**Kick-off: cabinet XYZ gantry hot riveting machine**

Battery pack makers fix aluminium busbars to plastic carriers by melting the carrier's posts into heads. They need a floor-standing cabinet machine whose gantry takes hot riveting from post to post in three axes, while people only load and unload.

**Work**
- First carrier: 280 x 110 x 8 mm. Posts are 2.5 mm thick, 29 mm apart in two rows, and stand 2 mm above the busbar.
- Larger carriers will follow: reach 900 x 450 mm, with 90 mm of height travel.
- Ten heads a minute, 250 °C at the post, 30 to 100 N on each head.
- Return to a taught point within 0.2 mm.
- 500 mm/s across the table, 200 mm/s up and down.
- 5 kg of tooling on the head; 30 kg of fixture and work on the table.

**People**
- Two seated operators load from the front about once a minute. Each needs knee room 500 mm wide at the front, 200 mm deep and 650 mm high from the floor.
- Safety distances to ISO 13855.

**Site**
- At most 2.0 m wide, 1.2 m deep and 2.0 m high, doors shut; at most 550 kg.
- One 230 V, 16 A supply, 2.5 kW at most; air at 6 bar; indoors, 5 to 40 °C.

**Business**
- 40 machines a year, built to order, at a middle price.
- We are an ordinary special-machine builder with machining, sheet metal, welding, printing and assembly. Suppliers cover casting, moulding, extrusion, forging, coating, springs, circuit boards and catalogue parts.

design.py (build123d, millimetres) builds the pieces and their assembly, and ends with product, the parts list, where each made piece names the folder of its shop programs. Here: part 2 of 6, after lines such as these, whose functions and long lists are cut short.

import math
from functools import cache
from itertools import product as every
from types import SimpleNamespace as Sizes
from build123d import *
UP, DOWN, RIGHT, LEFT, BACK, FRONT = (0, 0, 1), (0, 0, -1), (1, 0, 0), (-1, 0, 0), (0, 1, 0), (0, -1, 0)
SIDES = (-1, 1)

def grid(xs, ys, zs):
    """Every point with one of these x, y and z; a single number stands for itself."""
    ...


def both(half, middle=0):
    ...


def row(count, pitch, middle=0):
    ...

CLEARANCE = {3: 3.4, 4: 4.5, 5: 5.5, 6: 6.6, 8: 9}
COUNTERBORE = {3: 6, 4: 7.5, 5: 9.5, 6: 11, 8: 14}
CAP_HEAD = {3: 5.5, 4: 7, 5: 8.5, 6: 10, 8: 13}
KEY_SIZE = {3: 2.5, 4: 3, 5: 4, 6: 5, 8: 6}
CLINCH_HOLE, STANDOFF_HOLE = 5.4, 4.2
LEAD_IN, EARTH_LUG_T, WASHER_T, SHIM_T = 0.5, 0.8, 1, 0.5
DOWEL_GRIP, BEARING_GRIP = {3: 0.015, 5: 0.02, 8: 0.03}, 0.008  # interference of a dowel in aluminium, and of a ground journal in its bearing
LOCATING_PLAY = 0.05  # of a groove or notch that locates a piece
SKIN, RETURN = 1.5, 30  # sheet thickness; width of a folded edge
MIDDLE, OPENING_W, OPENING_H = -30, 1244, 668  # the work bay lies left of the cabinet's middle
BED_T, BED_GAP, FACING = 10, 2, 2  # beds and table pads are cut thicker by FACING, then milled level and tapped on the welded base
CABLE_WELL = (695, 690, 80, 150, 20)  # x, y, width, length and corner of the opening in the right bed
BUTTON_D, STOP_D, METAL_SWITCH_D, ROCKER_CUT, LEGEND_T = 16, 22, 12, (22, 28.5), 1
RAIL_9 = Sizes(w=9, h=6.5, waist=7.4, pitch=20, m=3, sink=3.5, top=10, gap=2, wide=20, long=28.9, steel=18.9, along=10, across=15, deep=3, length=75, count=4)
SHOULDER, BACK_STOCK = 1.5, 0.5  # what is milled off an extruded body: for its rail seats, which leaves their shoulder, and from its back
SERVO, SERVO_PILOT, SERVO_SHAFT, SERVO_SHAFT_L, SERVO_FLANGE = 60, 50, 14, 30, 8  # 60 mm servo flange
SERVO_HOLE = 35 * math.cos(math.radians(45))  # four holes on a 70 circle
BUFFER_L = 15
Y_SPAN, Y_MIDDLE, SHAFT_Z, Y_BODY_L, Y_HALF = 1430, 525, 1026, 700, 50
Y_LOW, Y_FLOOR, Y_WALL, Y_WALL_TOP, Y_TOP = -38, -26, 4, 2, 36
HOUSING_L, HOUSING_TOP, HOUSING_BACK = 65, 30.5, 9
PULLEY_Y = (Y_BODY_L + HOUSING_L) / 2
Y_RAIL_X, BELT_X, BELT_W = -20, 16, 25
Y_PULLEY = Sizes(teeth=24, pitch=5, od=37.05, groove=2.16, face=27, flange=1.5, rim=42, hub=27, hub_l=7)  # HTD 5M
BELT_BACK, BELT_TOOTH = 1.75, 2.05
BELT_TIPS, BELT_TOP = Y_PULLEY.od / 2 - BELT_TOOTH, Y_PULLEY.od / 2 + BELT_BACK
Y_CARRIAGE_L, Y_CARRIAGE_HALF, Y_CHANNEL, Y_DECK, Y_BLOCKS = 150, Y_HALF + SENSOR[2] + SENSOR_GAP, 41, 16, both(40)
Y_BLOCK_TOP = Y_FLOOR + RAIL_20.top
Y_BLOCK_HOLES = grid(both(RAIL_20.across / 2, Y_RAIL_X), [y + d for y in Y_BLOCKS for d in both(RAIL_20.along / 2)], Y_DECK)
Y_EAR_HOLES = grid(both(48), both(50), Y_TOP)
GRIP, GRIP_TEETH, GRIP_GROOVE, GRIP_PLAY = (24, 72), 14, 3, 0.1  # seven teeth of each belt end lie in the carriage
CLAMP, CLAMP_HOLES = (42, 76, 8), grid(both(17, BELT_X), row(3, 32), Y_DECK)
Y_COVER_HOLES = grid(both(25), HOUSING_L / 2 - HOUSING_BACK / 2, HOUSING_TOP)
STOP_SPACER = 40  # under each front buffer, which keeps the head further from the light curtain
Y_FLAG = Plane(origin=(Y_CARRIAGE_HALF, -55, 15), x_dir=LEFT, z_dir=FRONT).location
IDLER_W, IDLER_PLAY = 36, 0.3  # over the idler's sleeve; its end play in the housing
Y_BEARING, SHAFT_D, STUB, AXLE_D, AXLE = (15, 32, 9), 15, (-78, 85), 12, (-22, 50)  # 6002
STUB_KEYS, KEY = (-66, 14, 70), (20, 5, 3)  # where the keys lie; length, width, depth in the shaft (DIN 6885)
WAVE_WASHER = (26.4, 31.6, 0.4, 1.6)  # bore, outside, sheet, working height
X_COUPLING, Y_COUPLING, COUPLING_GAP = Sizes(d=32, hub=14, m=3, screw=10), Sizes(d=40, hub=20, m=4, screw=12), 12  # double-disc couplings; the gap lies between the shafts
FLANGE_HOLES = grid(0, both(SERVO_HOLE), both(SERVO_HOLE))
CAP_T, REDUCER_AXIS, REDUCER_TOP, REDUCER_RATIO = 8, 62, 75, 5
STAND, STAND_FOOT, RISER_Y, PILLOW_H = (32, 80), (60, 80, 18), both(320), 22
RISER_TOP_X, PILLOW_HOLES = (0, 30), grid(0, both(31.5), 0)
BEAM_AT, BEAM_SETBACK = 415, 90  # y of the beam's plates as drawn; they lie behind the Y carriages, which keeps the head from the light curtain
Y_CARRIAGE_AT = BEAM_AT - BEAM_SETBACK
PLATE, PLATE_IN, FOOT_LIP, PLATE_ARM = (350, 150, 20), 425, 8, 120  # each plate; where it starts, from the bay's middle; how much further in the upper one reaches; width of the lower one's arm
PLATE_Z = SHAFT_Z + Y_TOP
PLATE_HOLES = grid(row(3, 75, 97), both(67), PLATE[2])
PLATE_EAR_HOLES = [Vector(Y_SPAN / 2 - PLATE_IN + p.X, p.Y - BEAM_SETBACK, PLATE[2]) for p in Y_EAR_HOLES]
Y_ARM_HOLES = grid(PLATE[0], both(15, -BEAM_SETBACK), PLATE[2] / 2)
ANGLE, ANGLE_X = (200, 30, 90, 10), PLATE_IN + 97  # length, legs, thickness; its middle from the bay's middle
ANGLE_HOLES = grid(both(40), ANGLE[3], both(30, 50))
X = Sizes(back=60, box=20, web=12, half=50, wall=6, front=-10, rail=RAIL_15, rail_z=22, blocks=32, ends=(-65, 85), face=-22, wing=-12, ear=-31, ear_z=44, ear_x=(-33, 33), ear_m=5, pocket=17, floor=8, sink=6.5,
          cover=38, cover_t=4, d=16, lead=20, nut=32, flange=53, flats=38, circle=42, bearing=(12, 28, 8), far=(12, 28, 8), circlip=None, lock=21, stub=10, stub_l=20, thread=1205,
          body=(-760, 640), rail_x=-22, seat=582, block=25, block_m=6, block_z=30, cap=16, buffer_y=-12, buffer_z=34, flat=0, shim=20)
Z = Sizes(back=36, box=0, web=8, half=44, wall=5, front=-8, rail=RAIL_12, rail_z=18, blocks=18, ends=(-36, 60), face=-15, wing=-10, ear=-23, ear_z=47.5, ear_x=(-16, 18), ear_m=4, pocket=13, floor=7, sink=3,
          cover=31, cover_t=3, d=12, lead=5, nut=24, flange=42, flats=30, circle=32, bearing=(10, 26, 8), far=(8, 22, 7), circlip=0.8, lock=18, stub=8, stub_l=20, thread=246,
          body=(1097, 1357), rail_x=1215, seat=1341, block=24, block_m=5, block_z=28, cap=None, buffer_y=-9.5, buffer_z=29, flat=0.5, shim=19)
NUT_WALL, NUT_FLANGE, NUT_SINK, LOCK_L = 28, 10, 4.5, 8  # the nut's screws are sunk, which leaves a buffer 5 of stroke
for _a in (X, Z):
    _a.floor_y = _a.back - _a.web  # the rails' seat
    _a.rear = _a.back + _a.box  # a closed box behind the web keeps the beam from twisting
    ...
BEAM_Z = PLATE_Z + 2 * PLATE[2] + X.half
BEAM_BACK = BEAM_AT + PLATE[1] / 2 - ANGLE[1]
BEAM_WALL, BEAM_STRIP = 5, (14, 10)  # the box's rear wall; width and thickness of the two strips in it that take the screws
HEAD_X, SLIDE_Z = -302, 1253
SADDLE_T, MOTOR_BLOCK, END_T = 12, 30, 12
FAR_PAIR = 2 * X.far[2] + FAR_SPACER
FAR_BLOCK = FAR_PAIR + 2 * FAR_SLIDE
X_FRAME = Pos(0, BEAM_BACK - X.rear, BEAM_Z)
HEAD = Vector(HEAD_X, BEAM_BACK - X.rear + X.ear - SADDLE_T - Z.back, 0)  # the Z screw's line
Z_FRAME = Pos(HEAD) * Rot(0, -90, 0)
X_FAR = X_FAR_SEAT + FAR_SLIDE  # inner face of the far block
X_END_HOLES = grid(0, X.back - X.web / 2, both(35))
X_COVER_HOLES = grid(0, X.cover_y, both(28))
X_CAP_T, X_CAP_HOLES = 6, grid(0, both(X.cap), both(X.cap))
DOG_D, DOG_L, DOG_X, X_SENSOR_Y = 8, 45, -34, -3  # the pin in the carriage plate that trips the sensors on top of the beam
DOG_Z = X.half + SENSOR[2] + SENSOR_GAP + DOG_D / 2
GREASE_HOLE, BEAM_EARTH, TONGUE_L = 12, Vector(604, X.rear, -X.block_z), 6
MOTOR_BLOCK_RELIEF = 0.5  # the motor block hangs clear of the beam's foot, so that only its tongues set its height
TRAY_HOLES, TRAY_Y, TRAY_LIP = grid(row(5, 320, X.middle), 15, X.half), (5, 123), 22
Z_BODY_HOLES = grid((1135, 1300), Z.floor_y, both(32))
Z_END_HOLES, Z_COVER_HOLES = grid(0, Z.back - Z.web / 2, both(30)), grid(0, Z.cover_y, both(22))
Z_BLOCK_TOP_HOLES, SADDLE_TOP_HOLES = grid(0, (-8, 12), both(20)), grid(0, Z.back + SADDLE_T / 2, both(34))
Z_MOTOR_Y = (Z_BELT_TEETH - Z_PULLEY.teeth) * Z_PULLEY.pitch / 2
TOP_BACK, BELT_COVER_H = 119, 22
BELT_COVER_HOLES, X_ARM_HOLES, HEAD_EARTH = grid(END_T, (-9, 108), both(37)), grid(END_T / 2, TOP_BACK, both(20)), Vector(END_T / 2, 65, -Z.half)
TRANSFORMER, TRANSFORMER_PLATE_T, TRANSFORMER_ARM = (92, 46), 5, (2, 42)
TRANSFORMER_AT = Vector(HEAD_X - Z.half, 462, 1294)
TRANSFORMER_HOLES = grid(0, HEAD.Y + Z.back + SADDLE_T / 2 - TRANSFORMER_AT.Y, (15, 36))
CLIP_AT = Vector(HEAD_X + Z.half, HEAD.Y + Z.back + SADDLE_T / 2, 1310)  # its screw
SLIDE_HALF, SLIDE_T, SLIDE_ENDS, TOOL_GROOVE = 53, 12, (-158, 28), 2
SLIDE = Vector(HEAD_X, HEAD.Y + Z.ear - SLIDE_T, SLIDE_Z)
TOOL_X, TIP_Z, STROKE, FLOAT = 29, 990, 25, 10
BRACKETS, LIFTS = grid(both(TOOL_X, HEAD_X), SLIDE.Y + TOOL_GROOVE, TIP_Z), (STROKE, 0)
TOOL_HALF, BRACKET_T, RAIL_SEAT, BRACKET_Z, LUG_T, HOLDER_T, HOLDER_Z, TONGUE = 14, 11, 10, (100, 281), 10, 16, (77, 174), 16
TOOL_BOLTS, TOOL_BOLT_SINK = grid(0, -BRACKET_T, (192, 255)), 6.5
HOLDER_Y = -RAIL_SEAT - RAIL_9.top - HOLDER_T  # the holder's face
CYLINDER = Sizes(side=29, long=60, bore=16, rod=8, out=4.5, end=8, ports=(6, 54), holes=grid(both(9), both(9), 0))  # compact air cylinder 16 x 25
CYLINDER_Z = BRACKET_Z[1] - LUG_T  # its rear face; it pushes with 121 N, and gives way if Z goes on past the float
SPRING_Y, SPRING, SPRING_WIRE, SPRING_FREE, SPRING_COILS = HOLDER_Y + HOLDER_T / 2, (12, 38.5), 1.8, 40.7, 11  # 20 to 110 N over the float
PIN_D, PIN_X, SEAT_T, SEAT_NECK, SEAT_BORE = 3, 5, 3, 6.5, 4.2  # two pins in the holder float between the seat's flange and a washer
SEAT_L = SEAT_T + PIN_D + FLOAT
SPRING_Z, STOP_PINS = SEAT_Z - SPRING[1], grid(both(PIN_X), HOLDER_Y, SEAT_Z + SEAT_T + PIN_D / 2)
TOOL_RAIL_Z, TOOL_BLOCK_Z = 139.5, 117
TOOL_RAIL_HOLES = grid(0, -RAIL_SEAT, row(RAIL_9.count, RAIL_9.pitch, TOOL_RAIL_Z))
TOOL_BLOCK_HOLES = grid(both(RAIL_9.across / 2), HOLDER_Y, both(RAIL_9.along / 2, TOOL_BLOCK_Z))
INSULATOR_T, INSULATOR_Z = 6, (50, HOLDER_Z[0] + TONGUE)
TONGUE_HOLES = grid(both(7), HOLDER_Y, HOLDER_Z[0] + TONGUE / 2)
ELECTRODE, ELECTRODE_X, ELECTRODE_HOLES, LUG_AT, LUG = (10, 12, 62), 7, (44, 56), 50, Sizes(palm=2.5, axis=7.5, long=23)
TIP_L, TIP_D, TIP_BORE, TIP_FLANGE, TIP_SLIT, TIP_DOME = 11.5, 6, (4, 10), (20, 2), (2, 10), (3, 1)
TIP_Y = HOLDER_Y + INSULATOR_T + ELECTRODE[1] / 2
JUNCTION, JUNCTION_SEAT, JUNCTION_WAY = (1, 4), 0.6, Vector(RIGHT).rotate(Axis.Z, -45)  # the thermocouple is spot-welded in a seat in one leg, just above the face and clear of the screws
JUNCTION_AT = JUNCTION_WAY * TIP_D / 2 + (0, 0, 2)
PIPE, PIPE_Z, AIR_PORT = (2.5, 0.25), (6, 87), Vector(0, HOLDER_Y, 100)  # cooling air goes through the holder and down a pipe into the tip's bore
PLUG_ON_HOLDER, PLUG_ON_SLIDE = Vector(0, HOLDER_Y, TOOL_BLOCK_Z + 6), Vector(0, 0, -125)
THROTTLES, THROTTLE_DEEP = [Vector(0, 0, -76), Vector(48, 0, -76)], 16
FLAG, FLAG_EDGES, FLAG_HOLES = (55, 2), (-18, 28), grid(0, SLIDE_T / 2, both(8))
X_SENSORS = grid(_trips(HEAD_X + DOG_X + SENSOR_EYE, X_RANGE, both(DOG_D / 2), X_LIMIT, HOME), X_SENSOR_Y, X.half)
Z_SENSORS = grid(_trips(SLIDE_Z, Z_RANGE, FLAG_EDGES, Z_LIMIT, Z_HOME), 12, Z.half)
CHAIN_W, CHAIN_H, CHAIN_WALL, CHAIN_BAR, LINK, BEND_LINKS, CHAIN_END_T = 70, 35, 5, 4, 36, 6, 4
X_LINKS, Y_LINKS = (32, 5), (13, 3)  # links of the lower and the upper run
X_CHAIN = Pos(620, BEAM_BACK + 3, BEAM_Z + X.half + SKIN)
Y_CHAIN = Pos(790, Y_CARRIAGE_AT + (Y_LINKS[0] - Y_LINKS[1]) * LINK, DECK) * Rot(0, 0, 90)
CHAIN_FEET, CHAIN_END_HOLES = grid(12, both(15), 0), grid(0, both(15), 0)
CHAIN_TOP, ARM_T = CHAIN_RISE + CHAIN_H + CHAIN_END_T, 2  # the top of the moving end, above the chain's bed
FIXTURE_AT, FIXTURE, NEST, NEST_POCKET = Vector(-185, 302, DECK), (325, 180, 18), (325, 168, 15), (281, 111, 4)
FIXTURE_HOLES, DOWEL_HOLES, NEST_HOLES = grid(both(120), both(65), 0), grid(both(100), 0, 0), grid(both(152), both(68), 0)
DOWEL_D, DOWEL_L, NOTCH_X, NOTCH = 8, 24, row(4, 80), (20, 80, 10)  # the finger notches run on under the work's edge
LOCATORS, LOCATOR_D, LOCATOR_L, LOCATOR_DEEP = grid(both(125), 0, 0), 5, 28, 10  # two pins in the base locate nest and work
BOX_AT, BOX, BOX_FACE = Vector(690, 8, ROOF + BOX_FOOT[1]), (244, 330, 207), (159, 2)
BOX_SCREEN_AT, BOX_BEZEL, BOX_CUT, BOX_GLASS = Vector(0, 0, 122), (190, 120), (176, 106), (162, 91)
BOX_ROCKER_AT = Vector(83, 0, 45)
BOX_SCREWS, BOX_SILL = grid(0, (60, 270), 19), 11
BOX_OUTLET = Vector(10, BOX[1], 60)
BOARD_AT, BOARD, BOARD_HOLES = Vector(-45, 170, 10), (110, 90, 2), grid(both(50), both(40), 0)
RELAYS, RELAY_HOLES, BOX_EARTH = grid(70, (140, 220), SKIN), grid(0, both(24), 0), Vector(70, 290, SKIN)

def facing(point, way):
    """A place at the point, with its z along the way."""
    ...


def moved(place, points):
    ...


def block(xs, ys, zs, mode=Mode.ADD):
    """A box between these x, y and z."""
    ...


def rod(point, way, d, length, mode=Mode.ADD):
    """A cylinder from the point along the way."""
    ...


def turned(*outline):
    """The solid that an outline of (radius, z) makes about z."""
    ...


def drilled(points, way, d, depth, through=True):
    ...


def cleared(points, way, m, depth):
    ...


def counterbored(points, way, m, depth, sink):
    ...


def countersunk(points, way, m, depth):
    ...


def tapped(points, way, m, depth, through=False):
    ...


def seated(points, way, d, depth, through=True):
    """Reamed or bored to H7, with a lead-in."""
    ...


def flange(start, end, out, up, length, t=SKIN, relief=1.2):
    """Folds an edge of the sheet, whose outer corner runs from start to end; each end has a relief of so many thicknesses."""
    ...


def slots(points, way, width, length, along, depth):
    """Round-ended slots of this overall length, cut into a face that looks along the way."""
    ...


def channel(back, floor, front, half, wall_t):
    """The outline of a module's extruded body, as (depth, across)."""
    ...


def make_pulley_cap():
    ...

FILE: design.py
def make_y_carriage():
    with BuildPart() as carriage:
        block(both(Y_CARRIAGE_HALF), both(Y_CARRIAGE_L / 2), (Y_BLOCK_TOP, Y_TOP))
        block(both(Y_CHANNEL), both(Y_CARRIAGE_L / 2), (Y_DECK, Y_TOP), Mode.SUBTRACT)  # belt and cover pass here
        block(both(GRIP[0] / 2, BELT_X), both(GRIP[1] / 2), (Y_DECK, Y_PULLEY.od / 2 - GRIP_PLAY))
        with Locations(*grid(BELT_X, row(GRIP_TEETH, Y_PULLEY.pitch), BELT_TIPS - GRIP_PLAY)):  # grooves for the belt's teeth
            Box(GRIP[0], GRIP_GROOVE, BELT_TOOTH, align=(Align.CENTER, Align.CENTER, Align.MIN), mode=Mode.SUBTRACT)
        counterbored(Y_BLOCK_HOLES, UP, 5, Y_DECK - Y_BLOCK_TOP, 5.5)
        tapped(CLAMP_HOLES, UP, 4, Y_DECK - Y_BLOCK_TOP, through=True)
        tapped(Y_EAR_HOLES, UP, 6, 14)
        tapped(moved(Y_FLAG, FLAG_HOLES), RIGHT, 3, 8)
    return carriage.part


def make_belt_clamp():
    """Stands on the carriage and keeps both belt ends down in their grooves."""
    with BuildPart() as clamp:
        block(both(CLAMP[0] / 2), both(CLAMP[1] / 2), (0, CLAMP[2]))
        block(both(BELT_W / 2 + 0.2), both(CLAMP[1] / 2), (0, BELT_TOP - Y_DECK), Mode.SUBTRACT)
        cleared([(p.X - BELT_X, p.Y, CLAMP[2]) for p in CLAMP_HOLES], UP, 4, CLAMP[2])
    return clamp.part


def make_y_cover():
    half, ends = Y_CHANNEL - 1, Y_BODY_L / 2 - 2
    with BuildPart() as cover:
        block(both(half), both(Y_BODY_L / 2 + HOUSING_L), (0, SKIN))
        for s in SIDES:
            flange((s * half, -ends, SKIN), (s * half, ends, SKIN), (s, 0, 0), DOWN, 12)
        cleared([(p.X, s * (PULLEY_Y + p.Y), SKIN) for p in Y_COVER_HOLES for s in SIDES], UP, 4, SKIN)
    return cover.part


# ---------------------------------------------------------------- beam

def beam_plate(lip=0):
    """The blank of both plates under a beam end, from the middle of the lower one's inner edge."""
    with BuildSketch() as blank:
        with Locations(((PLATE[0] - lip) / 2, 0)):
            Rectangle(PLATE[0] + lip, PLATE[1])
        with Locations((120, 0)):
            RectangleRounded(190, 100, 20, mode=Mode.SUBTRACT)
        with Locations((Y_SPAN / 2 - PLATE_IN, 0)):
            RectangleRounded(66, 100, 20, mode=Mode.SUBTRACT)
    return blank.sketch


def make_end_plate():
    """All the holes in its faces run through, so the left one is the right one turned over."""
    with BuildPart() as plate:
        with BuildSketch() as outline:
            add(beam_plate())
            with Locations((PLATE[0] - PLATE_ARM / 2, -(PLATE[1] + BEAM_SETBACK) / 2)):  # the arm to the Y carriage
                Rectangle(PLATE_ARM, BEAM_SETBACK)
            fillet(outline.vertices().sort_by_distance((PLATE[0] - PLATE_ARM, -PLATE[1] / 2, 0))[0], 20)
        extrude(amount=PLATE[2])
        cleared(PLATE_EAR_HOLES, UP, 6, PLATE[2])
        tapped(PLATE_HOLES, UP, 6, PLATE[2], through=True)
        tapped(Y_ARM_HOLES, RIGHT, 4, 8)
    return plate.part


def make_beam_foot():
    ears = [Vector(p.X, s * p.Y, p.Z) for p in PLATE_EAR_HOLES if p.Y > -PLATE[1] / 2 for s in SIDES]
    with BuildPart() as plate:
        extrude(beam_plate(FOOT_LIP), amount=PLATE[2])
        counterbored(PLATE_HOLES, UP, 6, PLATE[2], 6)
        drilled(ears, UP, COUNTERBORE[6], PLATE[2])  # the Y carriage is unscrewed through these and run out, to change its belt
    return plate.part


def make_beam_angle():
    length, low, high, t = ANGLE
    with BuildPart() as angle:
        block(both(length / 2), (0, low), (0, t))
        block(both(length / 2), (0, t), (0, high))
        cleared(ANGLE_HOLES, BACK, 6, t)
        cleared([(p.X + PLATE_IN - ANGLE_X, BEAM_AT + p.Y - BEAM_BACK, t) for p in PLATE_HOLES if p.Y > 0], UP, 6, t)
    return angle.part


def section_of(a, stock=0):
    return channel(a.rear + stock, a.floor_y - SHOULDER, a.front, a.half, a.wall)


def beam_hollow():
    """The outline of the hollow in the beam's box, as (depth, across)."""
    wall, strip, (inner, outer), top = X.rear - BEAM_WALL, X.rear - BEAM_STRIP[1], both(BEAM_STRIP[0] / 2, X.block_z), X.half - X.wall
    side = [(wall, inner), (strip, inner), (strip, outer), (wall, outer), (wall, top), (X.back, top)]
    return side + [(u, -v) for u, v in reversed(side)]


def module_body(a, nut_at, hollow=None):
    """A screw axis' channel about its middle, with the rail seats and the holes for rails and fixed bearing block."""
    with BuildPart() as body:
        with BuildSketch(Plane.YZ):
            Polygon(*section_of(a), align=None)
            if hollow:
                Polygon(*hollow, align=None, mode=Mode.SUBTRACT)
        extrude(amount=a.length / 2, both=True)
        for s in SIDES:
            block(both(a.length / 2), (a.floor_y - SHOULDER, a.floor_y), [s * z for z in a.seats], Mode.SUBTRACT)
        tapped(moved((-a.middle, 0, 0), a.rail_holes), FRONT, a.rail.m, a.web, through=True)
        counterbored(moved((a.block_end - a.middle, a.web + a.box, 0), a.block_holes), BACK, a.block_m, a.web + a.box, a.block_sink + a.box)
        drilled([(nut_at + a.ends[1] + NUT_FLANGE / 2 - a.middle, 0, -a.half)], DOWN, GREASE_HOLE, a.wall)
    return body.part


def make_beam():
    own = lambda points: moved((-X.middle, 0, 0), points)
    with BuildPart() as beam:
        add(module_body(X, HEAD_X, beam_hollow()))
        counterbored(own(grid(X_FAR - FAR_BLOCK / 2, X.rear, both(X.block_z))), BACK, X.block_m, X.web + X.box, X.block_sink + X.box)
        tapped(own([(MIDDLE + s * ANGLE_X + p.X, X.rear, p.Z - X.half) for s in SIDES for p in ANGLE_HOLES]), BACK, 6, BEAM_STRIP[1], through=True)
        tapped(own([BEAM_EARTH]), BACK, 4, BEAM_STRIP[1], through=True)
        tapped(own(X_SENSORS), UP, 3, X.wall, through=True)
        tapped(own(TRAY_HOLES), UP, 4, X.wall, through=True)
        tapped(own(moved(X_FRAME.inverse() * X_CHAIN * Pos(0, 0, -SKIN), CHAIN_FEET[:1])), UP, 4, X.wall, through=True)  # the chain's front screw; the rear one has a nut
        for s in SIDES:
            tapped(moved((s * X.length / 2, 0, 0), X_END_HOLES), (s, 0, 0), 6, 18)
    return beam.part


def cover_section(a):
    """A cover strip's outline as (depth, across), from its back; its edges are bevelled."""
    side = [(0, a.cover), (-a.cover_t / 2, a.cover), (-a.cover_t, a.cover - 3)]
    return side + [(u, -v) for u, v in reversed(side)]


def module_cover(a, cover_holes, m):
    with BuildPart() as cover:
        with BuildSketch(Plane.YZ):
            Polygon(*cover_section(a), align=None)
        extrude(amount=a.length / 2 + END_T, both=True)
        cleared([(x, -a.cover_t, p.Z) for x in both((a.length + END_T) / 2) for p in cover_holes], FRONT, m, a.cover_t)
    return cover.part


def make_beam_cover():
    return module_cover(X, X_COVER_HOLES, 4)


def carriage(a):
    """Rides on four blocks, holds the ball nut in its end wall, and reaches round the cover with two ears."""
    with BuildPart() as part:
        block(a.ends, (a.wing, a.block_y), both(a.inside))
        block(a.ends, (a.ear, a.wing), both(a.ear_z + 5))
        block(a.ends, (a.ear, a.face), both(a.cover + 1), Mode.SUBTRACT)
        with BuildSketch(Plane.XZ.offset(a.floor - a.block_y)):
            with Locations((a.ends[1] - NUT_WALL, 0)):
                RectangleRounded(a.ends[1] - a.ends[0], 2 * a.pocket, 6.5, align=(Align.MAX, Align.CENTER))
        extrude(amount=a.block_y - a.ear, mode=Mode.SUBTRACT)
        counterbored(a.outer_holes, FRONT, a.rail.m, a.block_y - a.face, a.sink)
        cleared(a.inner_holes, FRONT, a.rail.m, a.floor)
        tapped(a.ear_holes, FRONT, a.ear_m, 11)
        seated([(a.ends[1], 0, 0)], RIGHT, a.nut, NUT_WALL + 3, through=False)
        tapped(moved((a.ends[1], 0, 0), a.nut_holes), RIGHT, 4, 12)
    return part.part


def make_x_carriage():
    return carriage(X)


def straddle(a, length):
    """The notch by which a bearing block sits on its body's rib."""
    with BuildSketch(Plane.YZ) as notch:
        with Locations((a.floor_y, 0)):
            RectangleRounded(13, 2 * a.rib + LOCATING_PLAY, 4.5)
    extrude(notch.sketch, amount=-length, mode=Mode.SUBTRACT)


def bearing_block(a, top_holes, m):
    """Holds a screw's pair of angular contact bearings; the origin is on the screw, in its outer face."""
    with BuildPart() as part:
        block((-a.block, 0), (a.face, a.floor_y), both(a.inside))
        straddle(a, a.block)
        seated([(0, 0, 0)], RIGHT, a.bearing[1], 2 * a.bearing[2] + SHIM_T, through=False)  # a shim, chosen at assembly, takes up the end play
        drilled([(0, 0, 0)], RIGHT, a.bearing[1] - 5, a.block)
        tapped(top_holes, RIGHT, m, 10)
        tapped(a.block_holes, BACK, a.block_m, 16)
        tapped(moved((-a.block, 0, 0), a.buffers), LEFT, 4, 9)
    return part.part


def make_x_bearing_block():
    return bearing_block(X, X_CAP_HOLES, 4)


def make_x_bearing_cap():
    with BuildPart() as cap:
        block((0, X_CAP_T), both(-X.face), both(-X.face))
        drilled([(X_CAP_T, 0, 0)], RIGHT, X.bearing[1] - 4, X_CAP_T)
        cleared(moved((X_CAP_T, 0, 0), X_CAP_HOLES), RIGHT, 4, X_CAP_T)
    return cap.part


def make_x_far_block():
    with BuildPart() as part:
        block((-FAR_BLOCK, 0), (X.face, X.floor_y), both(X.inside))
        straddle(X, FAR_BLOCK)
        seated([(-FAR_BLOCK, 0, 0)], LEFT, X.far[1], FAR_BLOCK)  # holds the far pair against tilting; its outer rings are greased and follow the screw's length
        tapped(X.buffers, RIGHT, 4, 9)
        tapped(grid(-FAR_BLOCK / 2, X.floor_y, both(X.block_z)), BACK, X.block_m, 16)
    return part.part


def make_x_motor_block():
    with BuildPart() as part:
        block((0, MOTOR_BLOCK), (-SERVO / 2 - 2, X.back), (MOTOR_BLOCK_RELIEF - X.half, X.half))
        block((0, END_T), (-SERVO / 2 - 2, X.cover_y), both(X.half), Mode.SUBTRACT)  # the cover ends here
        for s in SIDES:  # two tongues lie on the rail seats, beside the rib, and put the motor in line with the screw
            block((-TONGUE_L, 0), (X.floor_y - 8, X.floor_y), (s * (X.rib + LOCATING_PLAY / 2), s * X.inside))
        seated([(MOTOR_BLOCK, 0, 0)], RIGHT, SERVO_PILOT, 4, through=False)
        drilled([(MOTOR_BLOCK, 0, 0)], RIGHT, 36, MOTOR_BLOCK)
        tapped(moved((MOTOR_BLOCK, 0, 0), FLANGE_HOLES), RIGHT, 5, 10)
        cleared(moved((MOTOR_BLOCK, 0, 0), X_END_HOLES), RIGHT, 6, MOTOR_BLOCK)
        tapped(moved((END_T / 2, 0, 0), X_COVER_HOLES), FRONT, 4, 10)
    return part.part


def make_x_end_cap():
    with BuildPart() as cap:
        block((-END_T, 0), (X.cover_y, X.back), both(X.half))
        cleared(moved((-END_T, 0, 0), X_END_HOLES), LEFT, 6, END_T)
        tapped(moved((-END_T / 2, 0, 0), X_COVER_HOLES), FRONT, 4, 10)
    return cap.part


def make_chain_tray():
    half = X.length / 2
    with BuildPart() as tray:
        block(both(half), TRAY_Y, (0, SKIN))
        flange((-half, TRAY_Y[1], 0), (half, TRAY_Y[1], 0), BACK, UP, TRAY_LIP)
        cleared(moved((-X.middle, 0, SKIN - X.half), TRAY_HOLES), UP, 4, SKIN)
        cleared(moved(Pos(-X.middle, 0, -X.half) * X_FRAME.inverse() * X_CHAIN, CHAIN_FEET), UP, 4, SKIN)
    return tray.part


X_CHAIN_END = X_CHAIN * Pos((X_LINKS[1] - X_LINKS[0]) * LINK, 0, CHAIN_TOP)
Y_CHAIN_END = Y_CHAIN * Pos((Y_LINKS[1] - Y_LINKS[0]) * LINK, 0, CHAIN_TOP)
X_ARM_AT = Vector(HEAD_X, HEAD.Y + TOP_BACK, X_CHAIN_END.position.Z + ARM_T)
Y_ARM_AT = Vector(MIDDLE + PLATE_IN + PLATE[0], Y_CARRIAGE_AT, Y_CHAIN_END.position.Z)


def make_x_chain_arm():
    xs = (-80, 35)
    with BuildPart() as arm:
        block(xs, (0, 80), (-ARM_T, 0))
        flange((xs[0], 0, 0), (xs[1], 0, 0), FRONT, DOWN, 30, ARM_T)
        cleared([p + (0, 0, ARM_T) - X_ARM_AT for p in moved(X_CHAIN_END, CHAIN_END_HOLES)], UP, 4, ARM_T)
        cleared([p + (0, ARM_T, 0) - X_ARM_AT for p in moved(Z_FRAME * Pos(Z.body[1], 0, 0), X_ARM_HOLES)], BACK, 4, ARM_T)
    return arm.part


def make_y_chain_arm():
    with BuildPart() as arm:
        block((0, 84), both(CHAIN_W / 2), (0, ARM_T))
        flange(*grid(0, both(CHAIN_W / 2), 0), LEFT, UP, 42, ARM_T)
        cleared([p + (0, 0, ARM_T) - Y_ARM_AT for p in moved(Y_CHAIN_END, CHAIN_END_HOLES)], UP, 4, ARM_T)
        cleared([(ARM_T, p.Y + BEAM_SETBACK, PLATE_Z + p.Z - Y_ARM_AT.Z) for p in Y_ARM_HOLES], RIGHT, 4, ARM_T)
    return arm.part


# ---------------------------------------------------------------- Z axis

def make_carriage_plate():
    """Joins the X carriage to the Z module; the origin is on the Z screw's line, level with the X screw."""
    top, origin = Z.body[1] - BEAM_Z, HEAD + (0, 0, BEAM_Z)
    with BuildPart() as plate:
        block(both(Z.half), (Z.back, Z.back + SADDLE_T), (-X.ear_z - 5, top))
        cleared([(p.X, Z.back, p.Z) for p in X.ear_holes], FRONT, 5, SADDLE_T)
        drilled([(p.X, Z.back, p.Z) for p in X.ear_holes], FRONT, 9, 5.5, through=False)
        tapped([(p.Z, Z.back, p.X - BEAM_Z) for p in Z_BODY_HOLES], FRONT, 5, SADDLE_T, through=True)
        tapped([(p.Z, p.Y, top) for p in SADDLE_TOP_HOLES], UP, 5, 14)
        seated([(DOG_X, Z.back, DOG_Z)], FRONT, DOG_D - DOWEL_GRIP[DOG_D], SADDLE_T)
        tapped(moved(TRANSFORMER_AT - origin, TRANSFORMER_HOLES), LEFT, 5, 12)
        tapped([CLIP_AT - origin], RIGHT, 5, 12)
    return plate.part


def make_transformer_plate():
    with BuildPart() as plate:
        with BuildSketch(Plane.YZ):
            Circle(TRANSFORMER[0] / 2 - 2)
            with Locations((TRANSFORMER_HOLES[0].Y - SADDLE_T / 2, TRANSFORMER_ARM[0])):
                RectangleRounded(SADDLE_T / 2 - TRANSFORMER_HOLES[0].Y, TRANSFORMER_ARM[1] - TRANSFORMER_ARM[0], 2, align=(Align.MIN, Align.MIN))
        extrude(amount=-TRANSFORMER_PLATE_T)
        cleared(TRANSFORMER_HOLES, RIGHT, 5, TRANSFORMER_PLATE_T)
        cleared([(0, 0, 0)], RIGHT, 6, TRANSFORMER_PLATE_T)
    return plate.part


def make_z_body():
    own = lambda points: moved((-Z.middle, 0, 0), points)
    with BuildPart() as body:
        add(module_body(Z, SLIDE_Z))
        countersunk(own(Z_BODY_HOLES), FRONT, 5, Z.web)
        tapped(own(Z_SENSORS), UP, 3, Z.wall, through=True)
        tapped(moved((-Z.length / 2, 0, 0), Z_END_HOLES), LEFT, 4, 10)
    return body.part


def make_z_cover():
    return module_cover(Z, Z_COVER_HOLES, 3)


def make_z_carriage():
    return carriage(Z)


def make_z_bearing_block():
    return bearing_block(Z, Z_BLOCK_TOP_HOLES, 4)

def make_z_bottom_plate():
    with BuildPart() as plate:
        block((-END_T, 0), (Z.cover_y, Z.back), both(Z.half))
        seated([(0, 0, 0)], RIGHT, Z.far[1], END_T)  # the 608 floats here
        tapped(Z.buffers, RIGHT, 4, END_T, through=True)
        cleared(Z_END_HOLES, RIGHT, 4, END_T)
        tapped(moved((-END_T / 2, 0, 0), Z_COVER_HOLES), FRONT, 3, 7)
    return plate.part


def make_z_top_plate():
    motor = Vector(END_T, Z_MOTOR_Y, 0)
    with BuildPart() as plate:
        block((0, END_T), (Z.cover_y, TOP_BACK), both(Z.half))
        slots([motor], RIGHT, SERVO_PILOT + 0.2, SERVO_PILOT + 4, BACK, END_T)  # the motor slides to tension the belt
        slots(moved(motor, FLANGE_HOLES), RIGHT, CLEARANCE[5], CLEARANCE[5] + 4, BACK, END_T)
        drilled([(END_T, 0, 0)], RIGHT, Z.bearing[1] - 4, END_T)
        counterbored(moved((END_T, 0, 0), Z_BLOCK_TOP_HOLES), RIGHT, 4, END_T, 4.5)
        counterbored(moved((END_T, 0, 0), SADDLE_TOP_HOLES), RIGHT, 5, END_T, 5.5)
        tapped(BELT_COVER_HOLES, RIGHT, 4, END_T, through=True)
        tapped(moved((END_T / 2, 0, 0), Z_COVER_HOLES), FRONT, 3, 4)
        tapped(X_ARM_HOLES, BACK, 4, 8)
        tapped([HEAD_EARTH], DOWN, 4, 7)
    return plate.part


def make_belt_cover():
    wall_t, front = 2, Z.cover_y - Z.cover_t
    with BuildPart() as cover:
        block((0, BELT_COVER_H), (front, TOP_BACK), both(Z.half))
        fillet(cover.edges().filter_by(Axis.X), 3)
        block((0, BELT_COVER_H - wall_t), (front + wall_t, TOP_BACK - wall_t), both(Z.half - wall_t), Mode.SUBTRACT)
        for p in BELT_COVER_HOLES:
            rod((0, p.Y, p.Z), RIGHT, 12, BELT_COVER_H - wall_t)
        drilled([(BELT_COVER_H, p.Y, p.Z) for p in BELT_COVER_HOLES], RIGHT, 4.8, BELT_COVER_H)
    return cover.part


def make_slide_plate():
    with BuildPart() as plate:
        block(both(SLIDE_HALF), (0, SLIDE_T), SLIDE_ENDS)
        for x in both(TOOL_X):  # each tool bracket lies in a groove, which sets it upright and 58 from the other
            block(both(TOOL_HALF + LOCATING_PLAY / 2, x), (0, TOOL_GROOVE), SLIDE_ENDS, Mode.SUBTRACT)
        counterbored([(p.Z, 0, p.X) for p in Z.ear_holes], FRONT, Z.ear_m, SLIDE_T, 4.5)
        tapped([b + (0, 0, p.Z) - SLIDE for b in BRACKETS for p in TOOL_BOLTS], FRONT, 5, SLIDE_T - TOOL_GROOVE, through=True)
        tapped([PLUG_ON_SLIDE, *THROTTLES], FRONT, 3, SLIDE_T, through=True)
        tapped(moved((-SLIDE_HALF, 0, 0), FLAG_HOLES), LEFT, 3, 8)
    return plate.part


def make_sensor_flag():
    with BuildPart() as flag:
        block((-FLAG[1], 0), (0, FLAG[0]), FLAG_EDGES)
        cleared(FLAG_HOLES, RIGHT, 3, FLAG[1])
    return flag.part


# ---------------------------------------------------------------- riveting tool

def make_tool_bracket():
    with BuildPart() as bracket:
        block(both(TOOL_HALF), (-BRACKET_T, 0), BRACKET_Z)
        block(both(TOOL_HALF), (SPRING_Y - CYLINDER.side / 2, 0), (CYLINDER_Z, BRACKET_Z[1]))  # the cylinder hangs under this lug
        slots([(0, -BRACKET_T, TOOL_RAIL_Z)], FRONT, RAIL_9.w + LOCATING_PLAY, RAIL_9.length + 12, UP, BRACKET_T - RAIL_SEAT)  # the rail's seat
        counterbored(TOOL_BOLTS, FRONT, 5, BRACKET_T, TOOL_BOLT_SINK)
        tapped(TOOL_RAIL_HOLES, FRONT, 3, RAIL_SEAT, through=True)
        cleared(moved((0, SPRING_Y, BRACKET_Z[1]), CYLINDER.holes), UP, 4, LUG_T)
    return bracket.part


def make_tool_holder():
    ys = (HOLDER_Y, HOLDER_Y + HOLDER_T)
    with BuildPart() as holder:
        block(both(TOOL_HALF), ys, HOLDER_Z)
        block(both(TOOL_HALF), (HOLDER_Y, HOLDER_Y + INSULATOR_T), (HOLDER_Z[0], INSULATOR_Z[1]), Mode.SUBTRACT)
        seated(STOP_PINS, FRONT, PIN_D - DOWEL_GRIP[PIN_D], HOLDER_T)
        counterbored(TOOL_BLOCK_HOLES, FRONT, 3, HOLDER_T, 6.5)
        tapped(moved((0, INSULATOR_T, 0), TONGUE_HOLES), FRONT, 4, HOLDER_T - INSULATOR_T, through=True)
        tapped([PLUG_ON_HOLDER], FRONT, 3, HOLDER_T, through=True)
        tapped([AIR_PORT], FRONT, 5, 10)
        drilled([(0, TIP_Y, HOLDER_Z[0])], DOWN, PIPE[0] + 0.05, AIR_PORT.Z - HOLDER_Z[0], through=False)
        drilled([(0, SPRING_Y, HOLDER_Z[1])], UP, SPRING[0] + 1, HOLDER_Z[1] - SPRING_Z, through=False)
    return holder.part


def make_blow_pipe():
    with BuildPart() as pipe:
        rod((0, 0, 0), UP, PIPE[0], PIPE_Z[1] - PIPE_Z[0])
        rod((0, 0, 0), UP, PIPE[0] - 2 * PIPE[1], PIPE_Z[1] - PIPE_Z[0], Mode.SUBTRACT)
    return pipe.part


def make_tool_spring():
    with BuildPart() as spring:
        rod((0, 0, 0), UP, *SPRING)
        rod((0, 0, 0), UP, SPRING[0] - 2 * SPRING_WIRE, SPRING[1], Mode.SUBTRACT)
    return spring.part


def make_spring_seat():
    """Screwed to the cylinder's rod: the spring bears under its flange, and the holder's pins hang on top of it"""
    with BuildPart() as seat:
        rod((0, 0, 0), UP, SPRING[0], SEAT_T)
        rod((0, 0, 0), UP, SEAT_NECK, SEAT_L)
        drilled([(0, 0, SEAT_L)], UP, SEAT_BORE, SEAT_L)
    return seat.part


ELECTRODE_SCREWS = grid(both(ELECTRODE_X), HOLDER_Y, [TIP_L + z for z in ELECTRODE_HOLES])


def make_insulator():
    with BuildPart() as plate:
        block(both(TOOL_HALF), (HOLDER_Y, HOLDER_Y + INSULATOR_T), INSULATOR_Z)
        cleared(TONGUE_HOLES, FRONT, 4, INSULATOR_T)
        cleared(ELECTRODE_SCREWS, FRONT, 3, INSULATOR_T)
    return plate.part


def make_electrode():
    wide, deep, high = ELECTRODE
    with BuildPart() as bar:
        block(both(wide / 2), both(deep / 2), (0, high))
        tapped(grid(0, -deep / 2, ELECTRODE_HOLES), FRONT, 3, deep, through=True)
        tapped([(wide / 2, 0, LUG_AT)], RIGHT, 5, wide, through=True)
        tapped([(0, 0, 0)], DOWN, 3, 8)
    return bar.part


def make_tip():
    """A slit cup: current goes down one half, through the thin face and up the other; 2.6 milliohm, 250 C in under 2 s at 200 A."""
    ball, deep = TIP_DOME
    with BuildPart() as tip:
        rod((0, 0, 0), UP, TIP_D, TIP_L)
        rod((0, 0, TIP_L), DOWN, *TIP_FLANGE)
        with Locations((0, 0, deep - ball)):
            Sphere(ball, mode=Mode.SUBTRACT)
        drilled([(0, 0, TIP_L)], UP, *TIP_BORE, through=False)
        cleared(grid(both(ELECTRODE_X), 0, TIP_L), UP, 3, TIP_FLANGE[1])
        drilled([JUNCTION_AT], JUNCTION_WAY, JUNCTION[0], JUNCTION_SEAT, through=False)
        block(both(TIP_SLIT[0] / 2), both(TIP_FLANGE[0]), (TIP_L - TIP_SLIT[1], TIP_L), Mode.SUBTRACT)  # milled, not wire-cut
    return tip.part


# ---------------------------------------------------------------- fixture

def make_fixture_base():
    top = (0, 0, FIXTURE[2])
    with BuildPart() as base:
        block(both(FIXTURE[0] / 2), both(FIXTURE[1] / 2), (0, FIXTURE[2]))
        counterbored(moved(top, FIXTURE_HOLES), UP, 6, FIXTURE[2], 6.5)
        seated(moved(top, DOWEL_HOLES[:1]), UP, DOWEL_D + 0.02, FIXTURE[2])
        slots(moved(top, DOWEL_HOLES[1:]), UP, DOWEL_D + 0.05, DOWEL_D + 2, RIGHT, FIXTURE[2])  # takes up the error in the dowels' spacing
        tapped(moved(top, NEST_HOLES), UP, 5, 12)
        seated(moved(top, LOCATORS), UP, LOCATOR_D - DOWEL_GRIP[LOCATOR_D], FIXTURE[2])
    return base.part


def locator_holes(high):
    """A hole and a slot for the two locating pins."""
    drilled(moved((0, 0, high), LOCATORS[:1]), UP, LOCATOR_D + LOCATING_PLAY, high)
    slots(moved((0, 0, high), LOCATORS[1:]), UP, LOCATOR_D + LOCATING_PLAY, LOCATOR_D + 2, RIGHT, high)


def make_fixture_nest():
    with BuildPart() as nest:
        block(both(NEST[0] / 2), both(NEST[1] / 2), (0, NEST[2]))
        with BuildSketch(Plane.XY.offset(NEST[2])):
            RectangleRounded(*NEST_POCKET[:2], 6.5)
        extrude(amount=-NEST_POCKET[2], mode=Mode.SUBTRACT)
        slots(grid(NOTCH_X, both(NEST[1] / 2), NEST[2]), UP, *NOTCH[:2], BACK, NOTCH[2])
        drilled(moved((0, 0, NEST[2] - NOTCH[2]), FIXTURE_HOLES), UP, COUNTERBORE[6], NEST[2] - NOTCH[2])  # the fixture is unscrewed through these, in one piece
        locator_holes(NEST[2] - NEST_POCKET[2])
        counterbored(moved((0, 0, NEST[2]), NEST_HOLES), UP, 5, NEST[2], 5.5)
    return nest.part


# ---------------------------------------------------------------- heat controller

def make_controller_chassis():
    half, deep, high = BOX[0] / 2 - SKIN, BOX[1], BOX[2] - 2 * SKIN
    with BuildPart() as chassis:
        block(both(half), (0, deep), (0, SKIN))
        for s in SIDES:
            flange((s * half, 36, 0), (s * half, deep - 36, 0), (s, 0, 0), UP, 28)
            drilled(moved((s * half, 0, 0), BOX_SCREWS), (s, 0, 0), CLINCH_HOLE, SKIN)
        for y, way in ((0, FRONT), (deep, BACK)):
            flange((-half, y, 0), (half, y, 0), way, UP, high)
        for at, (w, h) in ((BOX_SCREEN_AT, BOX_CUT), (BOX_ROCKER_AT, ROCKER_CUT)):
            block(both(w / 2, at.X), (0, SKIN), both(h / 2, at.Z), Mode.SUBTRACT)
        drilled([BOX_OUTLET], BACK, 40.5, SKIN)
        drilled([(BOARD_AT.X + p.X, BOARD_AT.Y + p.Y, SKIN) for p in BOARD_HOLES], UP, STANDOFF_HOLE, SKIN)
        drilled([*[p + h for p in RELAYS for h in RELAY_HOLES], BOX_EARTH], UP, CLINCH_HOLE, SKIN)
    return chassis.part


def make_controller_cover():
    half, deep, high = BOX[0] / 2, BOX[1], BOX[2]
    with BuildPart() as cover:
        block(both(half), (0, deep), (high - SKIN, high))
        for s in SIDES:
            flange((s * half, 0, high), (s * half, deep, high), (s, 0, 0), DOWN, high - BOX_SILL)  # short enough to clear the brake's ram
            cleared(moved((s * half, 0, 0), BOX_SCREWS), (s, 0, 0), 4, SKIN)
            slots(grid(s * half, row(3, 80, deep / 2), row(8, 14, high / 2)), (s, 0, 0), 5, 60, BACK, SKIN)
    return cover.part


def make_controller_face():
    with BuildPart() as face:
        block(both(BOX[0] / 2), (-BOX_FACE[1], 0), (BOX[2] - BOX_FACE[0], BOX[2]))
        block(both(BOX_CUT[0] / 2), (-BOX_FACE[1], 0), both(BOX_CUT[1] / 2, BOX_SCREEN_AT.Z), Mode.SUBTRACT)
        block(both(ROCKER_CUT[0] / 2 + 2.5, BOX_ROCKER_AT.X), (-BOX_FACE[1], 0), both(ROCKER_CUT[1] / 2 + 2.5, BOX_ROCKER_AT.Z), Mode.SUBTRACT)
    return face.part


def make_heater_board():
    with BuildPart() as board:
        block(both(BOARD[0] / 2), both(BOARD[1] / 2), (0, BOARD[2]))
        drilled(moved((0, 0, BOARD[2]), BOARD_HOLES), UP, 3.2, BOARD[2])
    return board.part


# ---------------------------------------------------------------- bought: fasteners

def hexagon(z, high, flats, mode=Mode.ADD):
    with BuildSketch(Plane.XY.offset(z)) as outline:
        RegularPolygon(flats / 2, 6, major_radius=False)
    extrude(outline.sketch, amount=high, mode=mode)


@cache
def make_screw(kind, m, length):
    r, head = m / 2, CAP_HEAD[m] / 2
    top, outline, key = {
        "Cap": (m, [(r, 0), (head, 0), (head, 0.9 * m), (head - 0.1 * m, m)], KEY_SIZE[m]),
        "Button": (0.55 * m, [(r, 0), (0.95 * m, 0), (0.95 * m, 0.1 * m), (0.75 * m, 0.35 * m), (0.45 * m, 0.55 * m)], 0.6 * m),
        "Countersunk": (0, [(r, -0.62 * m), (1.12 * m, 0)], 0.6 * m),
        "Set": (0, [(r, 0)], 0.5 * m),
    }[kind]
    with BuildPart() as screw:
        add(turned((0, -length), (0.78 * r, -length), (r, 0.12 * m - length), *outline, (0, top)))
        hexagon(top, -0.45 * m, key, Mode.SUBTRACT)
    return screw.part


def ring(inside, outside, low, high):
    """A plain ring about z."""
    with BuildPart() as part:
        add(turned((inside / 2, low), (outside / 2, low), (outside / 2, high), (inside / 2, high)))
    return part.part


@cache
def make_nut(m, flats, high):
    with BuildPart() as nut:
        hexagon(0, high, flats)
        rod((0, 0, 0), UP, m, high, Mode.SUBTRACT)
    return nut.part


def make_clinch_nut():
    with BuildPart() as nut:
        add(turned((2, -0.9), (CLINCH_HOLE / 2, -0.9), (CLINCH_HOLE / 2, 0), (3.95, 0), (3.95, 2), (2, 2)))
    return nut.part


def make_dowel(d, length):
    with BuildPart() as pin:
        rod((0, 0, 0), UP, d, length)
        chamfer(pin.edges().filter_by(GeomType.CIRCLE), 0.1 * d)
    return pin.part


def make_key():
    with BuildPart() as key:
        with BuildSketch(Plane.XY.offset(SHAFT_D / 2 - KEY[2])):
            SlotOverall(*KEY[:2])
        extrude(amount=KEY[1])
    return key.part


def make_lock_nut(a):
    with BuildPart() as nut:
        add(turned((a.bearing[0] / 2, 0), (a.bearing[0] / 2 + 2.5, 0), (a.lock / 2, 1), (a.lock / 2, LOCK_L), (a.bearing[0] / 2, LOCK_L)))
        with PolarLocations(a.lock / 2, 4):
            Box(3, 3, 2 * LOCK_L, mode=Mode.SUBTRACT)
    return nut.part


def make_wave_washer():
    bore, outside, t, high = WAVE_WASHER
    wave = lambda r: Edge.make_spline([(r * math.cos(a), r * math.sin(a), (high - t) / 2 * (1 + math.cos(3 * a))) for a in map(math.radians, range(0, 360, 10))], periodic=True)
    with BuildPart() as washer:
        extrude(Face.make_surface_from_curves(wave(bore / 2), wave(outside / 2)), amount=t, dir=UP)
    return washer.part


def make_circlip(d, t):
    with BuildPart() as clip:
        add(ring(d - 0.4, d + 4, 0, t))
        block((0, d), both(0.8), (0, t), Mode.SUBTRACT)
    return clip.part


def make_foot():
    with BuildPart() as foot:
        add(turned((0, 4), (50, 4), (50, 10), (46, 14), (18, 23), (10, 25), (10, 34), (8, 34), (8, 105), (0, 105)))
        hexagon(32, 14, 24)
    return foot.part


def make_foot_pad():
    return make_disc(97, 4)


def make_disc(d, high):
    with BuildPart() as disc:
        rod((0, 0, 0), UP, d, high)
    return disc.part


def make_buffer():
    with BuildPart() as buffer:
        add(turned((0, -7), (2, -7), (2, 0), (5, 0), (5, BUFFER_L - 2), (3.5, BUFFER_L), (0, BUFFER_L)))
    return buffer.part


def make_stop_spacer():
    """Its stud goes into the idler housing, and a buffer into its other end."""
    with BuildPart() as spacer:
        hexagon(0, STOP_SPACER, 7)
        rod((0, 0, 0), DOWN, 4, 8)
        drilled([(0, 0, STOP_SPACER)], UP, 4, 10)
    return spacer.part


def make_grommet(d, bore, t):
    r, lip = d / 2, d / 2 + 3
    with BuildPart() as grommet:
        add(turned((bore / 2, 2), (lip, 2), (lip, 0), (r, 0), (r, -t), (lip, -t), (lip, -t - 2), (bore / 2, -t - 2)))
    return grommet.part


def make_edge_trim():
    """A U-section strip round the cable well."""
    with BuildPart() as trim:
        for grow, z, high in ((3, 0, 2), (0, -BED_T, BED_T), (3, -BED_T - 2, 2)):
            with BuildSketch(Plane.XY.offset(z)):
                for by, mode in ((grow, Mode.ADD), (-1.5, Mode.SUBTRACT)):
                    RectangleRounded(CABLE_WELL[2] + 2 * by, CABLE_WELL[3] + 2 * by, CABLE_WELL[4] + by, mode=mode)
            extrude(amount=high)
    return trim.part


def make_gland(m, bore, thread, flats, high):
    neck = flats / 2 - 1.5
    with BuildPart() as gland:
        add(turned((0, -thread), (m / 2, -thread), (m / 2, 0), (neck, 0), (neck, 0.8 * high), (bore / 2 + 2.5, high), (0, high)))
        hexagon(0, 0.24 * high, flats)
        rod((0, 0, high), DOWN, bore, high + thread, Mode.SUBTRACT)
    return gland.part


# ---------------------------------------------------------------- bought: guides and drives

def rail_section(r, play):
    w, n, h = r.w / 2 + play, r.waist / 2 + play, r.h
    side = [(w, -play), (w, 0.45 * h), (n, 0.58 * h), (n, 0.68 * h), (w, 0.8 * h), (w, h + play)]
    with BuildSketch(Plane.YZ) as section:
        Polygon(*side, *[(-u, v) for u, v in reversed(side)], align=None)
    return section.sketch


def make_rail(r):
    with BuildPart() as rail:
        extrude(rail_section(r, 0), amount=r.length / 2, both=True)
        with Locations(*grid(row(r.count, r.pitch), 0, r.h)):
            CounterBoreHole(CLEARANCE[r.m] / 2, COUNTERBORE[r.m] / 2, r.sink)
    return rail.part


def make_guide_block(r):
    with BuildPart() as part:
        block(both(r.steel / 2), both(r.wide / 2), (r.gap, r.top))
        block(both(r.long / 2), both(r.wide / 2 - 0.5), (r.gap, r.top - 1))  # end caps and seals
        extrude(rail_section(r, 0.03), amount=r.long, both=True, mode=Mode.SUBTRACT)
        if r.m > 3:  # grease nipple
            rod((r.long / 2, 0, r.top - 5.5), RIGHT, 6, 5)
        drilled(grid(both(r.along / 2), both(r.across / 2), r.top), UP, r.m, r.deep)
    return part.part


def make_inner_ring(bore, outside, wide):
    land = bore / 2 + 0.16 * (outside - bore)
    with BuildPart() as part:
        add(turned((bore / 2, 0), (land, 0), (land, 0.3 * wide), (land - 1, 0.3 * wide), (land - 1, 0.7 * wide), (land, 0.7 * wide), (land, wide), (bore / 2, wide)))
    return part.part


def make_outer_ring(bore, outside, wide):
    """With its balls and seals."""
    land, rim, play = bore / 2 + 0.16 * (outside - bore) + 0.03, outside / 2 - 0.13 * (outside - bore), 0.03
    half = [(outside / 2, 0), (rim, 0), (rim, 0.4), (land, 0.4), (land, 0.3 * wide + play), (land - 1, 0.3 * wide + play)]
    with BuildPart() as part:
        add(turned(*half, *[(r, wide - z) for r, z in reversed(half)]))
    return part.part


def make_ball_screw(a):
    """Along z from the shoulder at the fixed bearings; the ball thread is drawn plain."""
    for_nut = LOCK_L + 2
    journal = 2 * a.bearing[2] + for_nut
    if a.circlip:  # one bearing is pressed on; the groove is DIN 471
        far, groove, wide = (a.far[0] + BEARING_GRIP) / 2, -a.thread - a.far[2], a.circlip + 0.1
        far_end = [(far, groove), (far - 0.2, groove), (far - 0.2, groove - wide), (far, groove - wide), (far, groove - 3), (0, groove - 3)]
    else:  # a pair of bearings, their spacer and a lock nut
        far, end = a.far[0] / 2, -a.thread - FAR_PAIR - for_nut
        far_end = [(far, end), (0, end)]
    with BuildPart() as screw:
        add(turned((0, journal + a.stub_l), (a.stub / 2, journal + a.stub_l), (a.stub / 2, journal), (a.bearing[0] / 2, journal), (a.bearing[0] / 2, 0), (a.d / 2, 0), (a.d / 2, -a.thread),
                   (far, -a.thread), *far_end))
        if a.flat:  # for the pulley's set screw
            block(both(a.stub), (-a.stub, a.flat - a.stub / 2), (journal + 1, journal + a.stub_l), Mode.SUBTRACT)
    return screw.part


def make_ball_nut(a):
    with BuildPart() as nut:
        rod((0, 0, 0), RIGHT, a.flange, NUT_FLANGE)
        block((0, NUT_FLANGE), both(a.flats / 2), both(a.flange), Mode.INTERSECT)
        rod((0, 0, 0), LEFT, a.nut - 0.02, NUT_WALL)
        with Locations(facing((NUT_FLANGE / 2, 0, -a.flange / 2), DOWN)):  # grease nipple, DIN 71412
            add(turned((0, -1), (3.7, -1), (3.7, 3), (2.4, 3), (2.4, 6), (3.25, 7.5), (1.5, 10.5), (0, 10.5)))
        rod((NUT_FLANGE, 0, 0), LEFT, a.d + 0.1, NUT_FLANGE + NUT_WALL, Mode.SUBTRACT)
        counterbored(moved((NUT_FLANGE, 0, 0), a.nut_holes), RIGHT, 4, NUT_FLANGE, NUT_SINK)
    return nut.part


def make_servo(length):
    """Its flange on z = 0, the shaft toward +z, the plugs toward +x."""
    with BuildPart() as case:
        with BuildSketch():
            RectangleRounded(SERVO, SERVO, 3)
        extrude(amount=-length)
        with BuildSketch(Plane.XY.offset(-SERVO_FLANGE)):
            with GridLocations(SERVO, SERVO, 2, 2):
                RectangleRounded(21, 21, 5)
        extrude(amount=-length, mode=Mode.SUBTRACT)
        rod((0, 0, 0), UP, SERVO_PILOT - 0.03, 3)
        for z in (-35, 18 - length):
            block((SERVO / 2, SERVO / 2 + 12), both(11), both(9, z))
        add(turned((0, 3), (SERVO_SHAFT / 2 + 0.03, 3), (SERVO_SHAFT / 2 + 0.03, -14.95), (15.03, -14.95), (15.03, -75.05), (0, -75.05)), mode=Mode.SUBTRACT)
        cleared(grid(both(SERVO_HOLE), both(SERVO_HOLE), 0), UP, 5, SERVO_FLANGE)
    return case.part


def keyway(point, way, across, d, length, play=0.0, mode=Mode.SUBTRACT):
    """The room of a 5 mm key on a shaft of this diameter."""
    with Locations(Plane(origin=point, x_dir=across, z_dir=way)):
        block((0, d / 2 + 2 + 3 * play), both(KEY[1] / 2 + play / 10), (0, length), mode)


def make_servo_rotor():
    with BuildPart() as rotor:
        add(turned((0, SERVO_SHAFT_L), (SERVO_SHAFT / 2, SERVO_SHAFT_L), (SERVO_SHAFT / 2, -15), (15, -15), (15, -75), (0, -75)))
        keyway((0, 0, 14), UP, LEFT, SERVO_SHAFT, 15, mode=Mode.ADD)
    return rotor.part


def reducer_output(play):
    return Rot(0, 90, 0) * turned((0, 8 - play), (12 + play, 8 - play), (12 + play, 40 - play), (18 + play, 40 - play), (18 + play, 43.8), (9, 52.8), (0, 52.8))


def reducer_input(play):
    return Pos(REDUCER_AXIS, 0, 0) * turned((0, 9), (9, 9), (18 + play, 18), (18 + play, 22 + play), (12 + play, 22 + play), (12 + play, REDUCER_TOP - 5 + play), (0, REDUCER_TOP - 5 + play))


def make_reducer():
    with BuildPart() as case:
        add(make_pulley_cap())
        rod((CAP_T, 0, 0), RIGHT, SERVO - 2, REDUCER_AXIS + SERVO / 2 - CAP_T)
        rod((REDUCER_AXIS, 0, 0), UP, 38, REDUCER_TOP - 1)
        block(both(SERVO / 2, REDUCER_AXIS), both(SERVO / 2), (45, REDUCER_TOP))
        add([reducer_output(0.04), reducer_input(0.04)], mode=Mode.SUBTRACT)
        with Locations((REDUCER_AXIS, 0, 0)):  # room for the bevel wheels
            Sphere(26, mode=Mode.SUBTRACT)
        drilled([(REDUCER_AXIS, 0, REDUCER_TOP)], UP, SERVO_PILOT, 5)
        drilled(grid(both(SERVO_HOLE, REDUCER_AXIS), both(SERVO_HOLE), REDUCER_TOP), UP, 5, 12)
    return case.part


def make_reducer_output():
    with BuildPart() as hub:
        add(reducer_output(0))
        rod((0, 0, 0), RIGHT, SHAFT_D, STUB[1] - Y_HALF + 2, Mode.SUBTRACT)
        keyway((0, 0, 0), RIGHT, UP, SHAFT_D, STUB[1] - Y_HALF, 0.1)
    return hub.part


def make_reducer_input():
    with BuildPart() as hub:
        add(reducer_input(0))
        rod((REDUCER_AXIS, 0, REDUCER_TOP), DOWN, SERVO_SHAFT, SERVO_SHAFT_L + 2, Mode.SUBTRACT)
        keyway((REDUCER_AXIS, 0, REDUCER_TOP), DOWN, FRONT, SERVO_SHAFT, SERVO_SHAFT_L, 0.1)
    return hub.part


def coupling_screws(c):
    return grid(both(COUPLING_GAP / 2 + c.hub / 2 + 2), -c.m - 1, c.d / 4 + 3.5)


def make_coupling(c, bores):
    """Along x: two hubs, each slit and drawn shut by a screw, and between them two packs of flexing discs and their spacer."""
    inner, outer = COUPLING_GAP / 2, COUPLING_GAP / 2 + c.hub
    with BuildPart() as coupling:
        rod((-inner, 0, 0), RIGHT, c.d - 6, COUPLING_GAP)
        rod((-2.5, 0, 0), RIGHT, c.d, 5)
        rod((-inner, 0, 0), RIGHT, max(bores) + 5, COUPLING_GAP, Mode.SUBTRACT)
        for s, d in zip(SIDES, bores):
            rod((s * inner, 0, 0), (s, 0, 0), c.d, c.hub)
            rod((0, 0, 0), (s, 0, 0), d, outer, Mode.SUBTRACT)
            block((s * (inner + 3), s * (inner + 4)), both(c.d), (0, c.d), Mode.SUBTRACT)
            block((s * (inner + 3), s * outer), both(0.75), (0, c.d), Mode.SUBTRACT)
            if d >= SERVO_SHAFT:
                keyway((0, 0, 0), (s, 0, 0), DOWN, d, outer, 0.1)
        for p in coupling_screws(c):
            rod(p, FRONT, COUNTERBORE[c.m], c.d / 2, Mode.SUBTRACT)
            rod(p, BACK, CLEARANCE[c.m], -p.Y, Mode.SUBTRACT)
            rod(p, BACK, c.m, c.d, Mode.SUBTRACT)
    return coupling.part


def make_pulley(p, bore, hub=True, keyed=True):
    """Along z, about the middle of its teeth; the hub lies below, with its set screw toward +x."""
    half = p.face / 2
    with BuildPart() as pulley:
        with BuildSketch():
            Circle(p.od / 2)
            with PolarLocations(p.od / 2, p.teeth):
                Rectangle(2 * p.groove, 0.6 * p.pitch, mode=Mode.SUBTRACT)
        extrude(amount=half, both=True)
        for s in SIDES:
            rod((0, 0, s * half), (0, 0, s), p.rim, p.flange)
        if hub:
            rod((0, 0, -half - p.flange), DOWN, p.hub, p.hub_l)
            rod((0, 0, -half - p.flange - p.hub_l / 2), RIGHT, 4, p.rim, Mode.SUBTRACT)
        rod((0, 0, -p.rim), UP, bore, 2 * p.rim, Mode.SUBTRACT)
        if hub and keyed:
            keyway((0, 0, -p.rim), UP, FRONT, bore, 2 * p.rim, 0.1)
    return pulley.part


def set_screw_at(p, bore, length):
    return Vector(bore / 2 + length, 0, -p.face / 2 - p.flange - p.hub_l / 2)


def idler_bearing(play):
    wide = IDLER_W / 2
    return turned((0, -wide), (8.5 + play, -wide), (8.5 + play, -10 - play), (12 + play, -10 - play), (12 + play, 10 + play), (8.5 + play, 10 + play), (8.5 + play, wide), (0, wide))


def make_idler():
    with BuildPart() as idler:
        add(make_pulley(Y_PULLEY, AXLE_D, hub=False))
        add(idler_bearing(0.04), mode=Mode.SUBTRACT)
    return idler.part


def make_idler_sleeve():
    with BuildPart() as sleeve:
        add(idler_bearing(0))
        rod((0, 0, -30), UP, AXLE_D + 0.05, 60, Mode.SUBTRACT)
    return sleeve.part


def make_belt(p, centres, wide, back, tooth, clamped=False):
    r, count = p.od / 2, int((centres - 2 * p.rim) / p.pitch)
    run = [(y + u * p.pitch, r - v * tooth) for y in row(count, p.pitch) for u, v in ((-0.3, 0), (-0.15, 1), (0.15, 1), (0.3, 0))]
    with BuildPart() as belt:
        with BuildSketch(Plane.YZ):
            SlotCenterToCenter(centres, 2 * (r + back))
            with BuildLine():
                Polyline((-centres / 2, r), *([] if clamped else run), (centres / 2, r))
                ThreePointArc((centres / 2, r), (centres / 2 + r, 0), (centres / 2, -r))
                Polyline((centres / 2, -r), *[(-y, -z) for y, z in run], (-centres / 2, -r))
                ThreePointArc((-centres / 2, -r), (-centres / 2 - r, 0), (-centres / 2, r))
            make_face(mode=Mode.SUBTRACT)
        extrude(amount=wide / 2, both=True)
    return belt.part


def pillow_insert(play):
    return Pos(0, 0, PILLOW_H) * Rot(0, 90, 0) * turned((0, -9), (11.5 + play, -9), (11.5 + play, -4 - play), (14 + play, -4 - play), (14 + play, 4 + play), (11.5 + play, 4 + play), (11.5 + play, 16), (0, 16))


def make_pillow_block():
    with BuildPart() as case:
        block(both(8), both(STAND[1] / 2), (0, 6))
        rod((-8, 0, PILLOW_H), RIGHT, 42, 16)
        rod((0, 0, PILLOW_H), UP, 7, 27)
        add(pillow_insert(0.04), mode=Mode.SUBTRACT)
        cleared(moved((0, 0, 6), PILLOW_HOLES), UP, 6, 6)
    return case.part


def make_pillow_ring():
    with BuildPart() as part:
        add(pillow_insert(0))
        rod((-10, 0, PILLOW_H), RIGHT, SHAFT_D + 0.02, 30, Mode.SUBTRACT)
        rod((12, 0, PILLOW_H), UP, 4, 15, Mode.SUBTRACT)
    return part.part


def chain_pivots(links):
    """The pins of a cable chain as (x, z, heading): from the fixed end toward -x, up round the bend and back."""
    headings = [180] * links[0] + [180 - (k + 0.5) * 180 / BEND_LINKS for k in range(BEND_LINKS)] + [0] * links[1]
    pins = [(0, CHAIN_H / 2, 180)]
    for heading, following in zip(headings, headings[1:] + [0]):
        pins.append((pins[-1][0] + LINK * math.cos(math.radians(heading)), pins[-1][1] + LINK * math.sin(math.radians(heading)), following))
    return pins
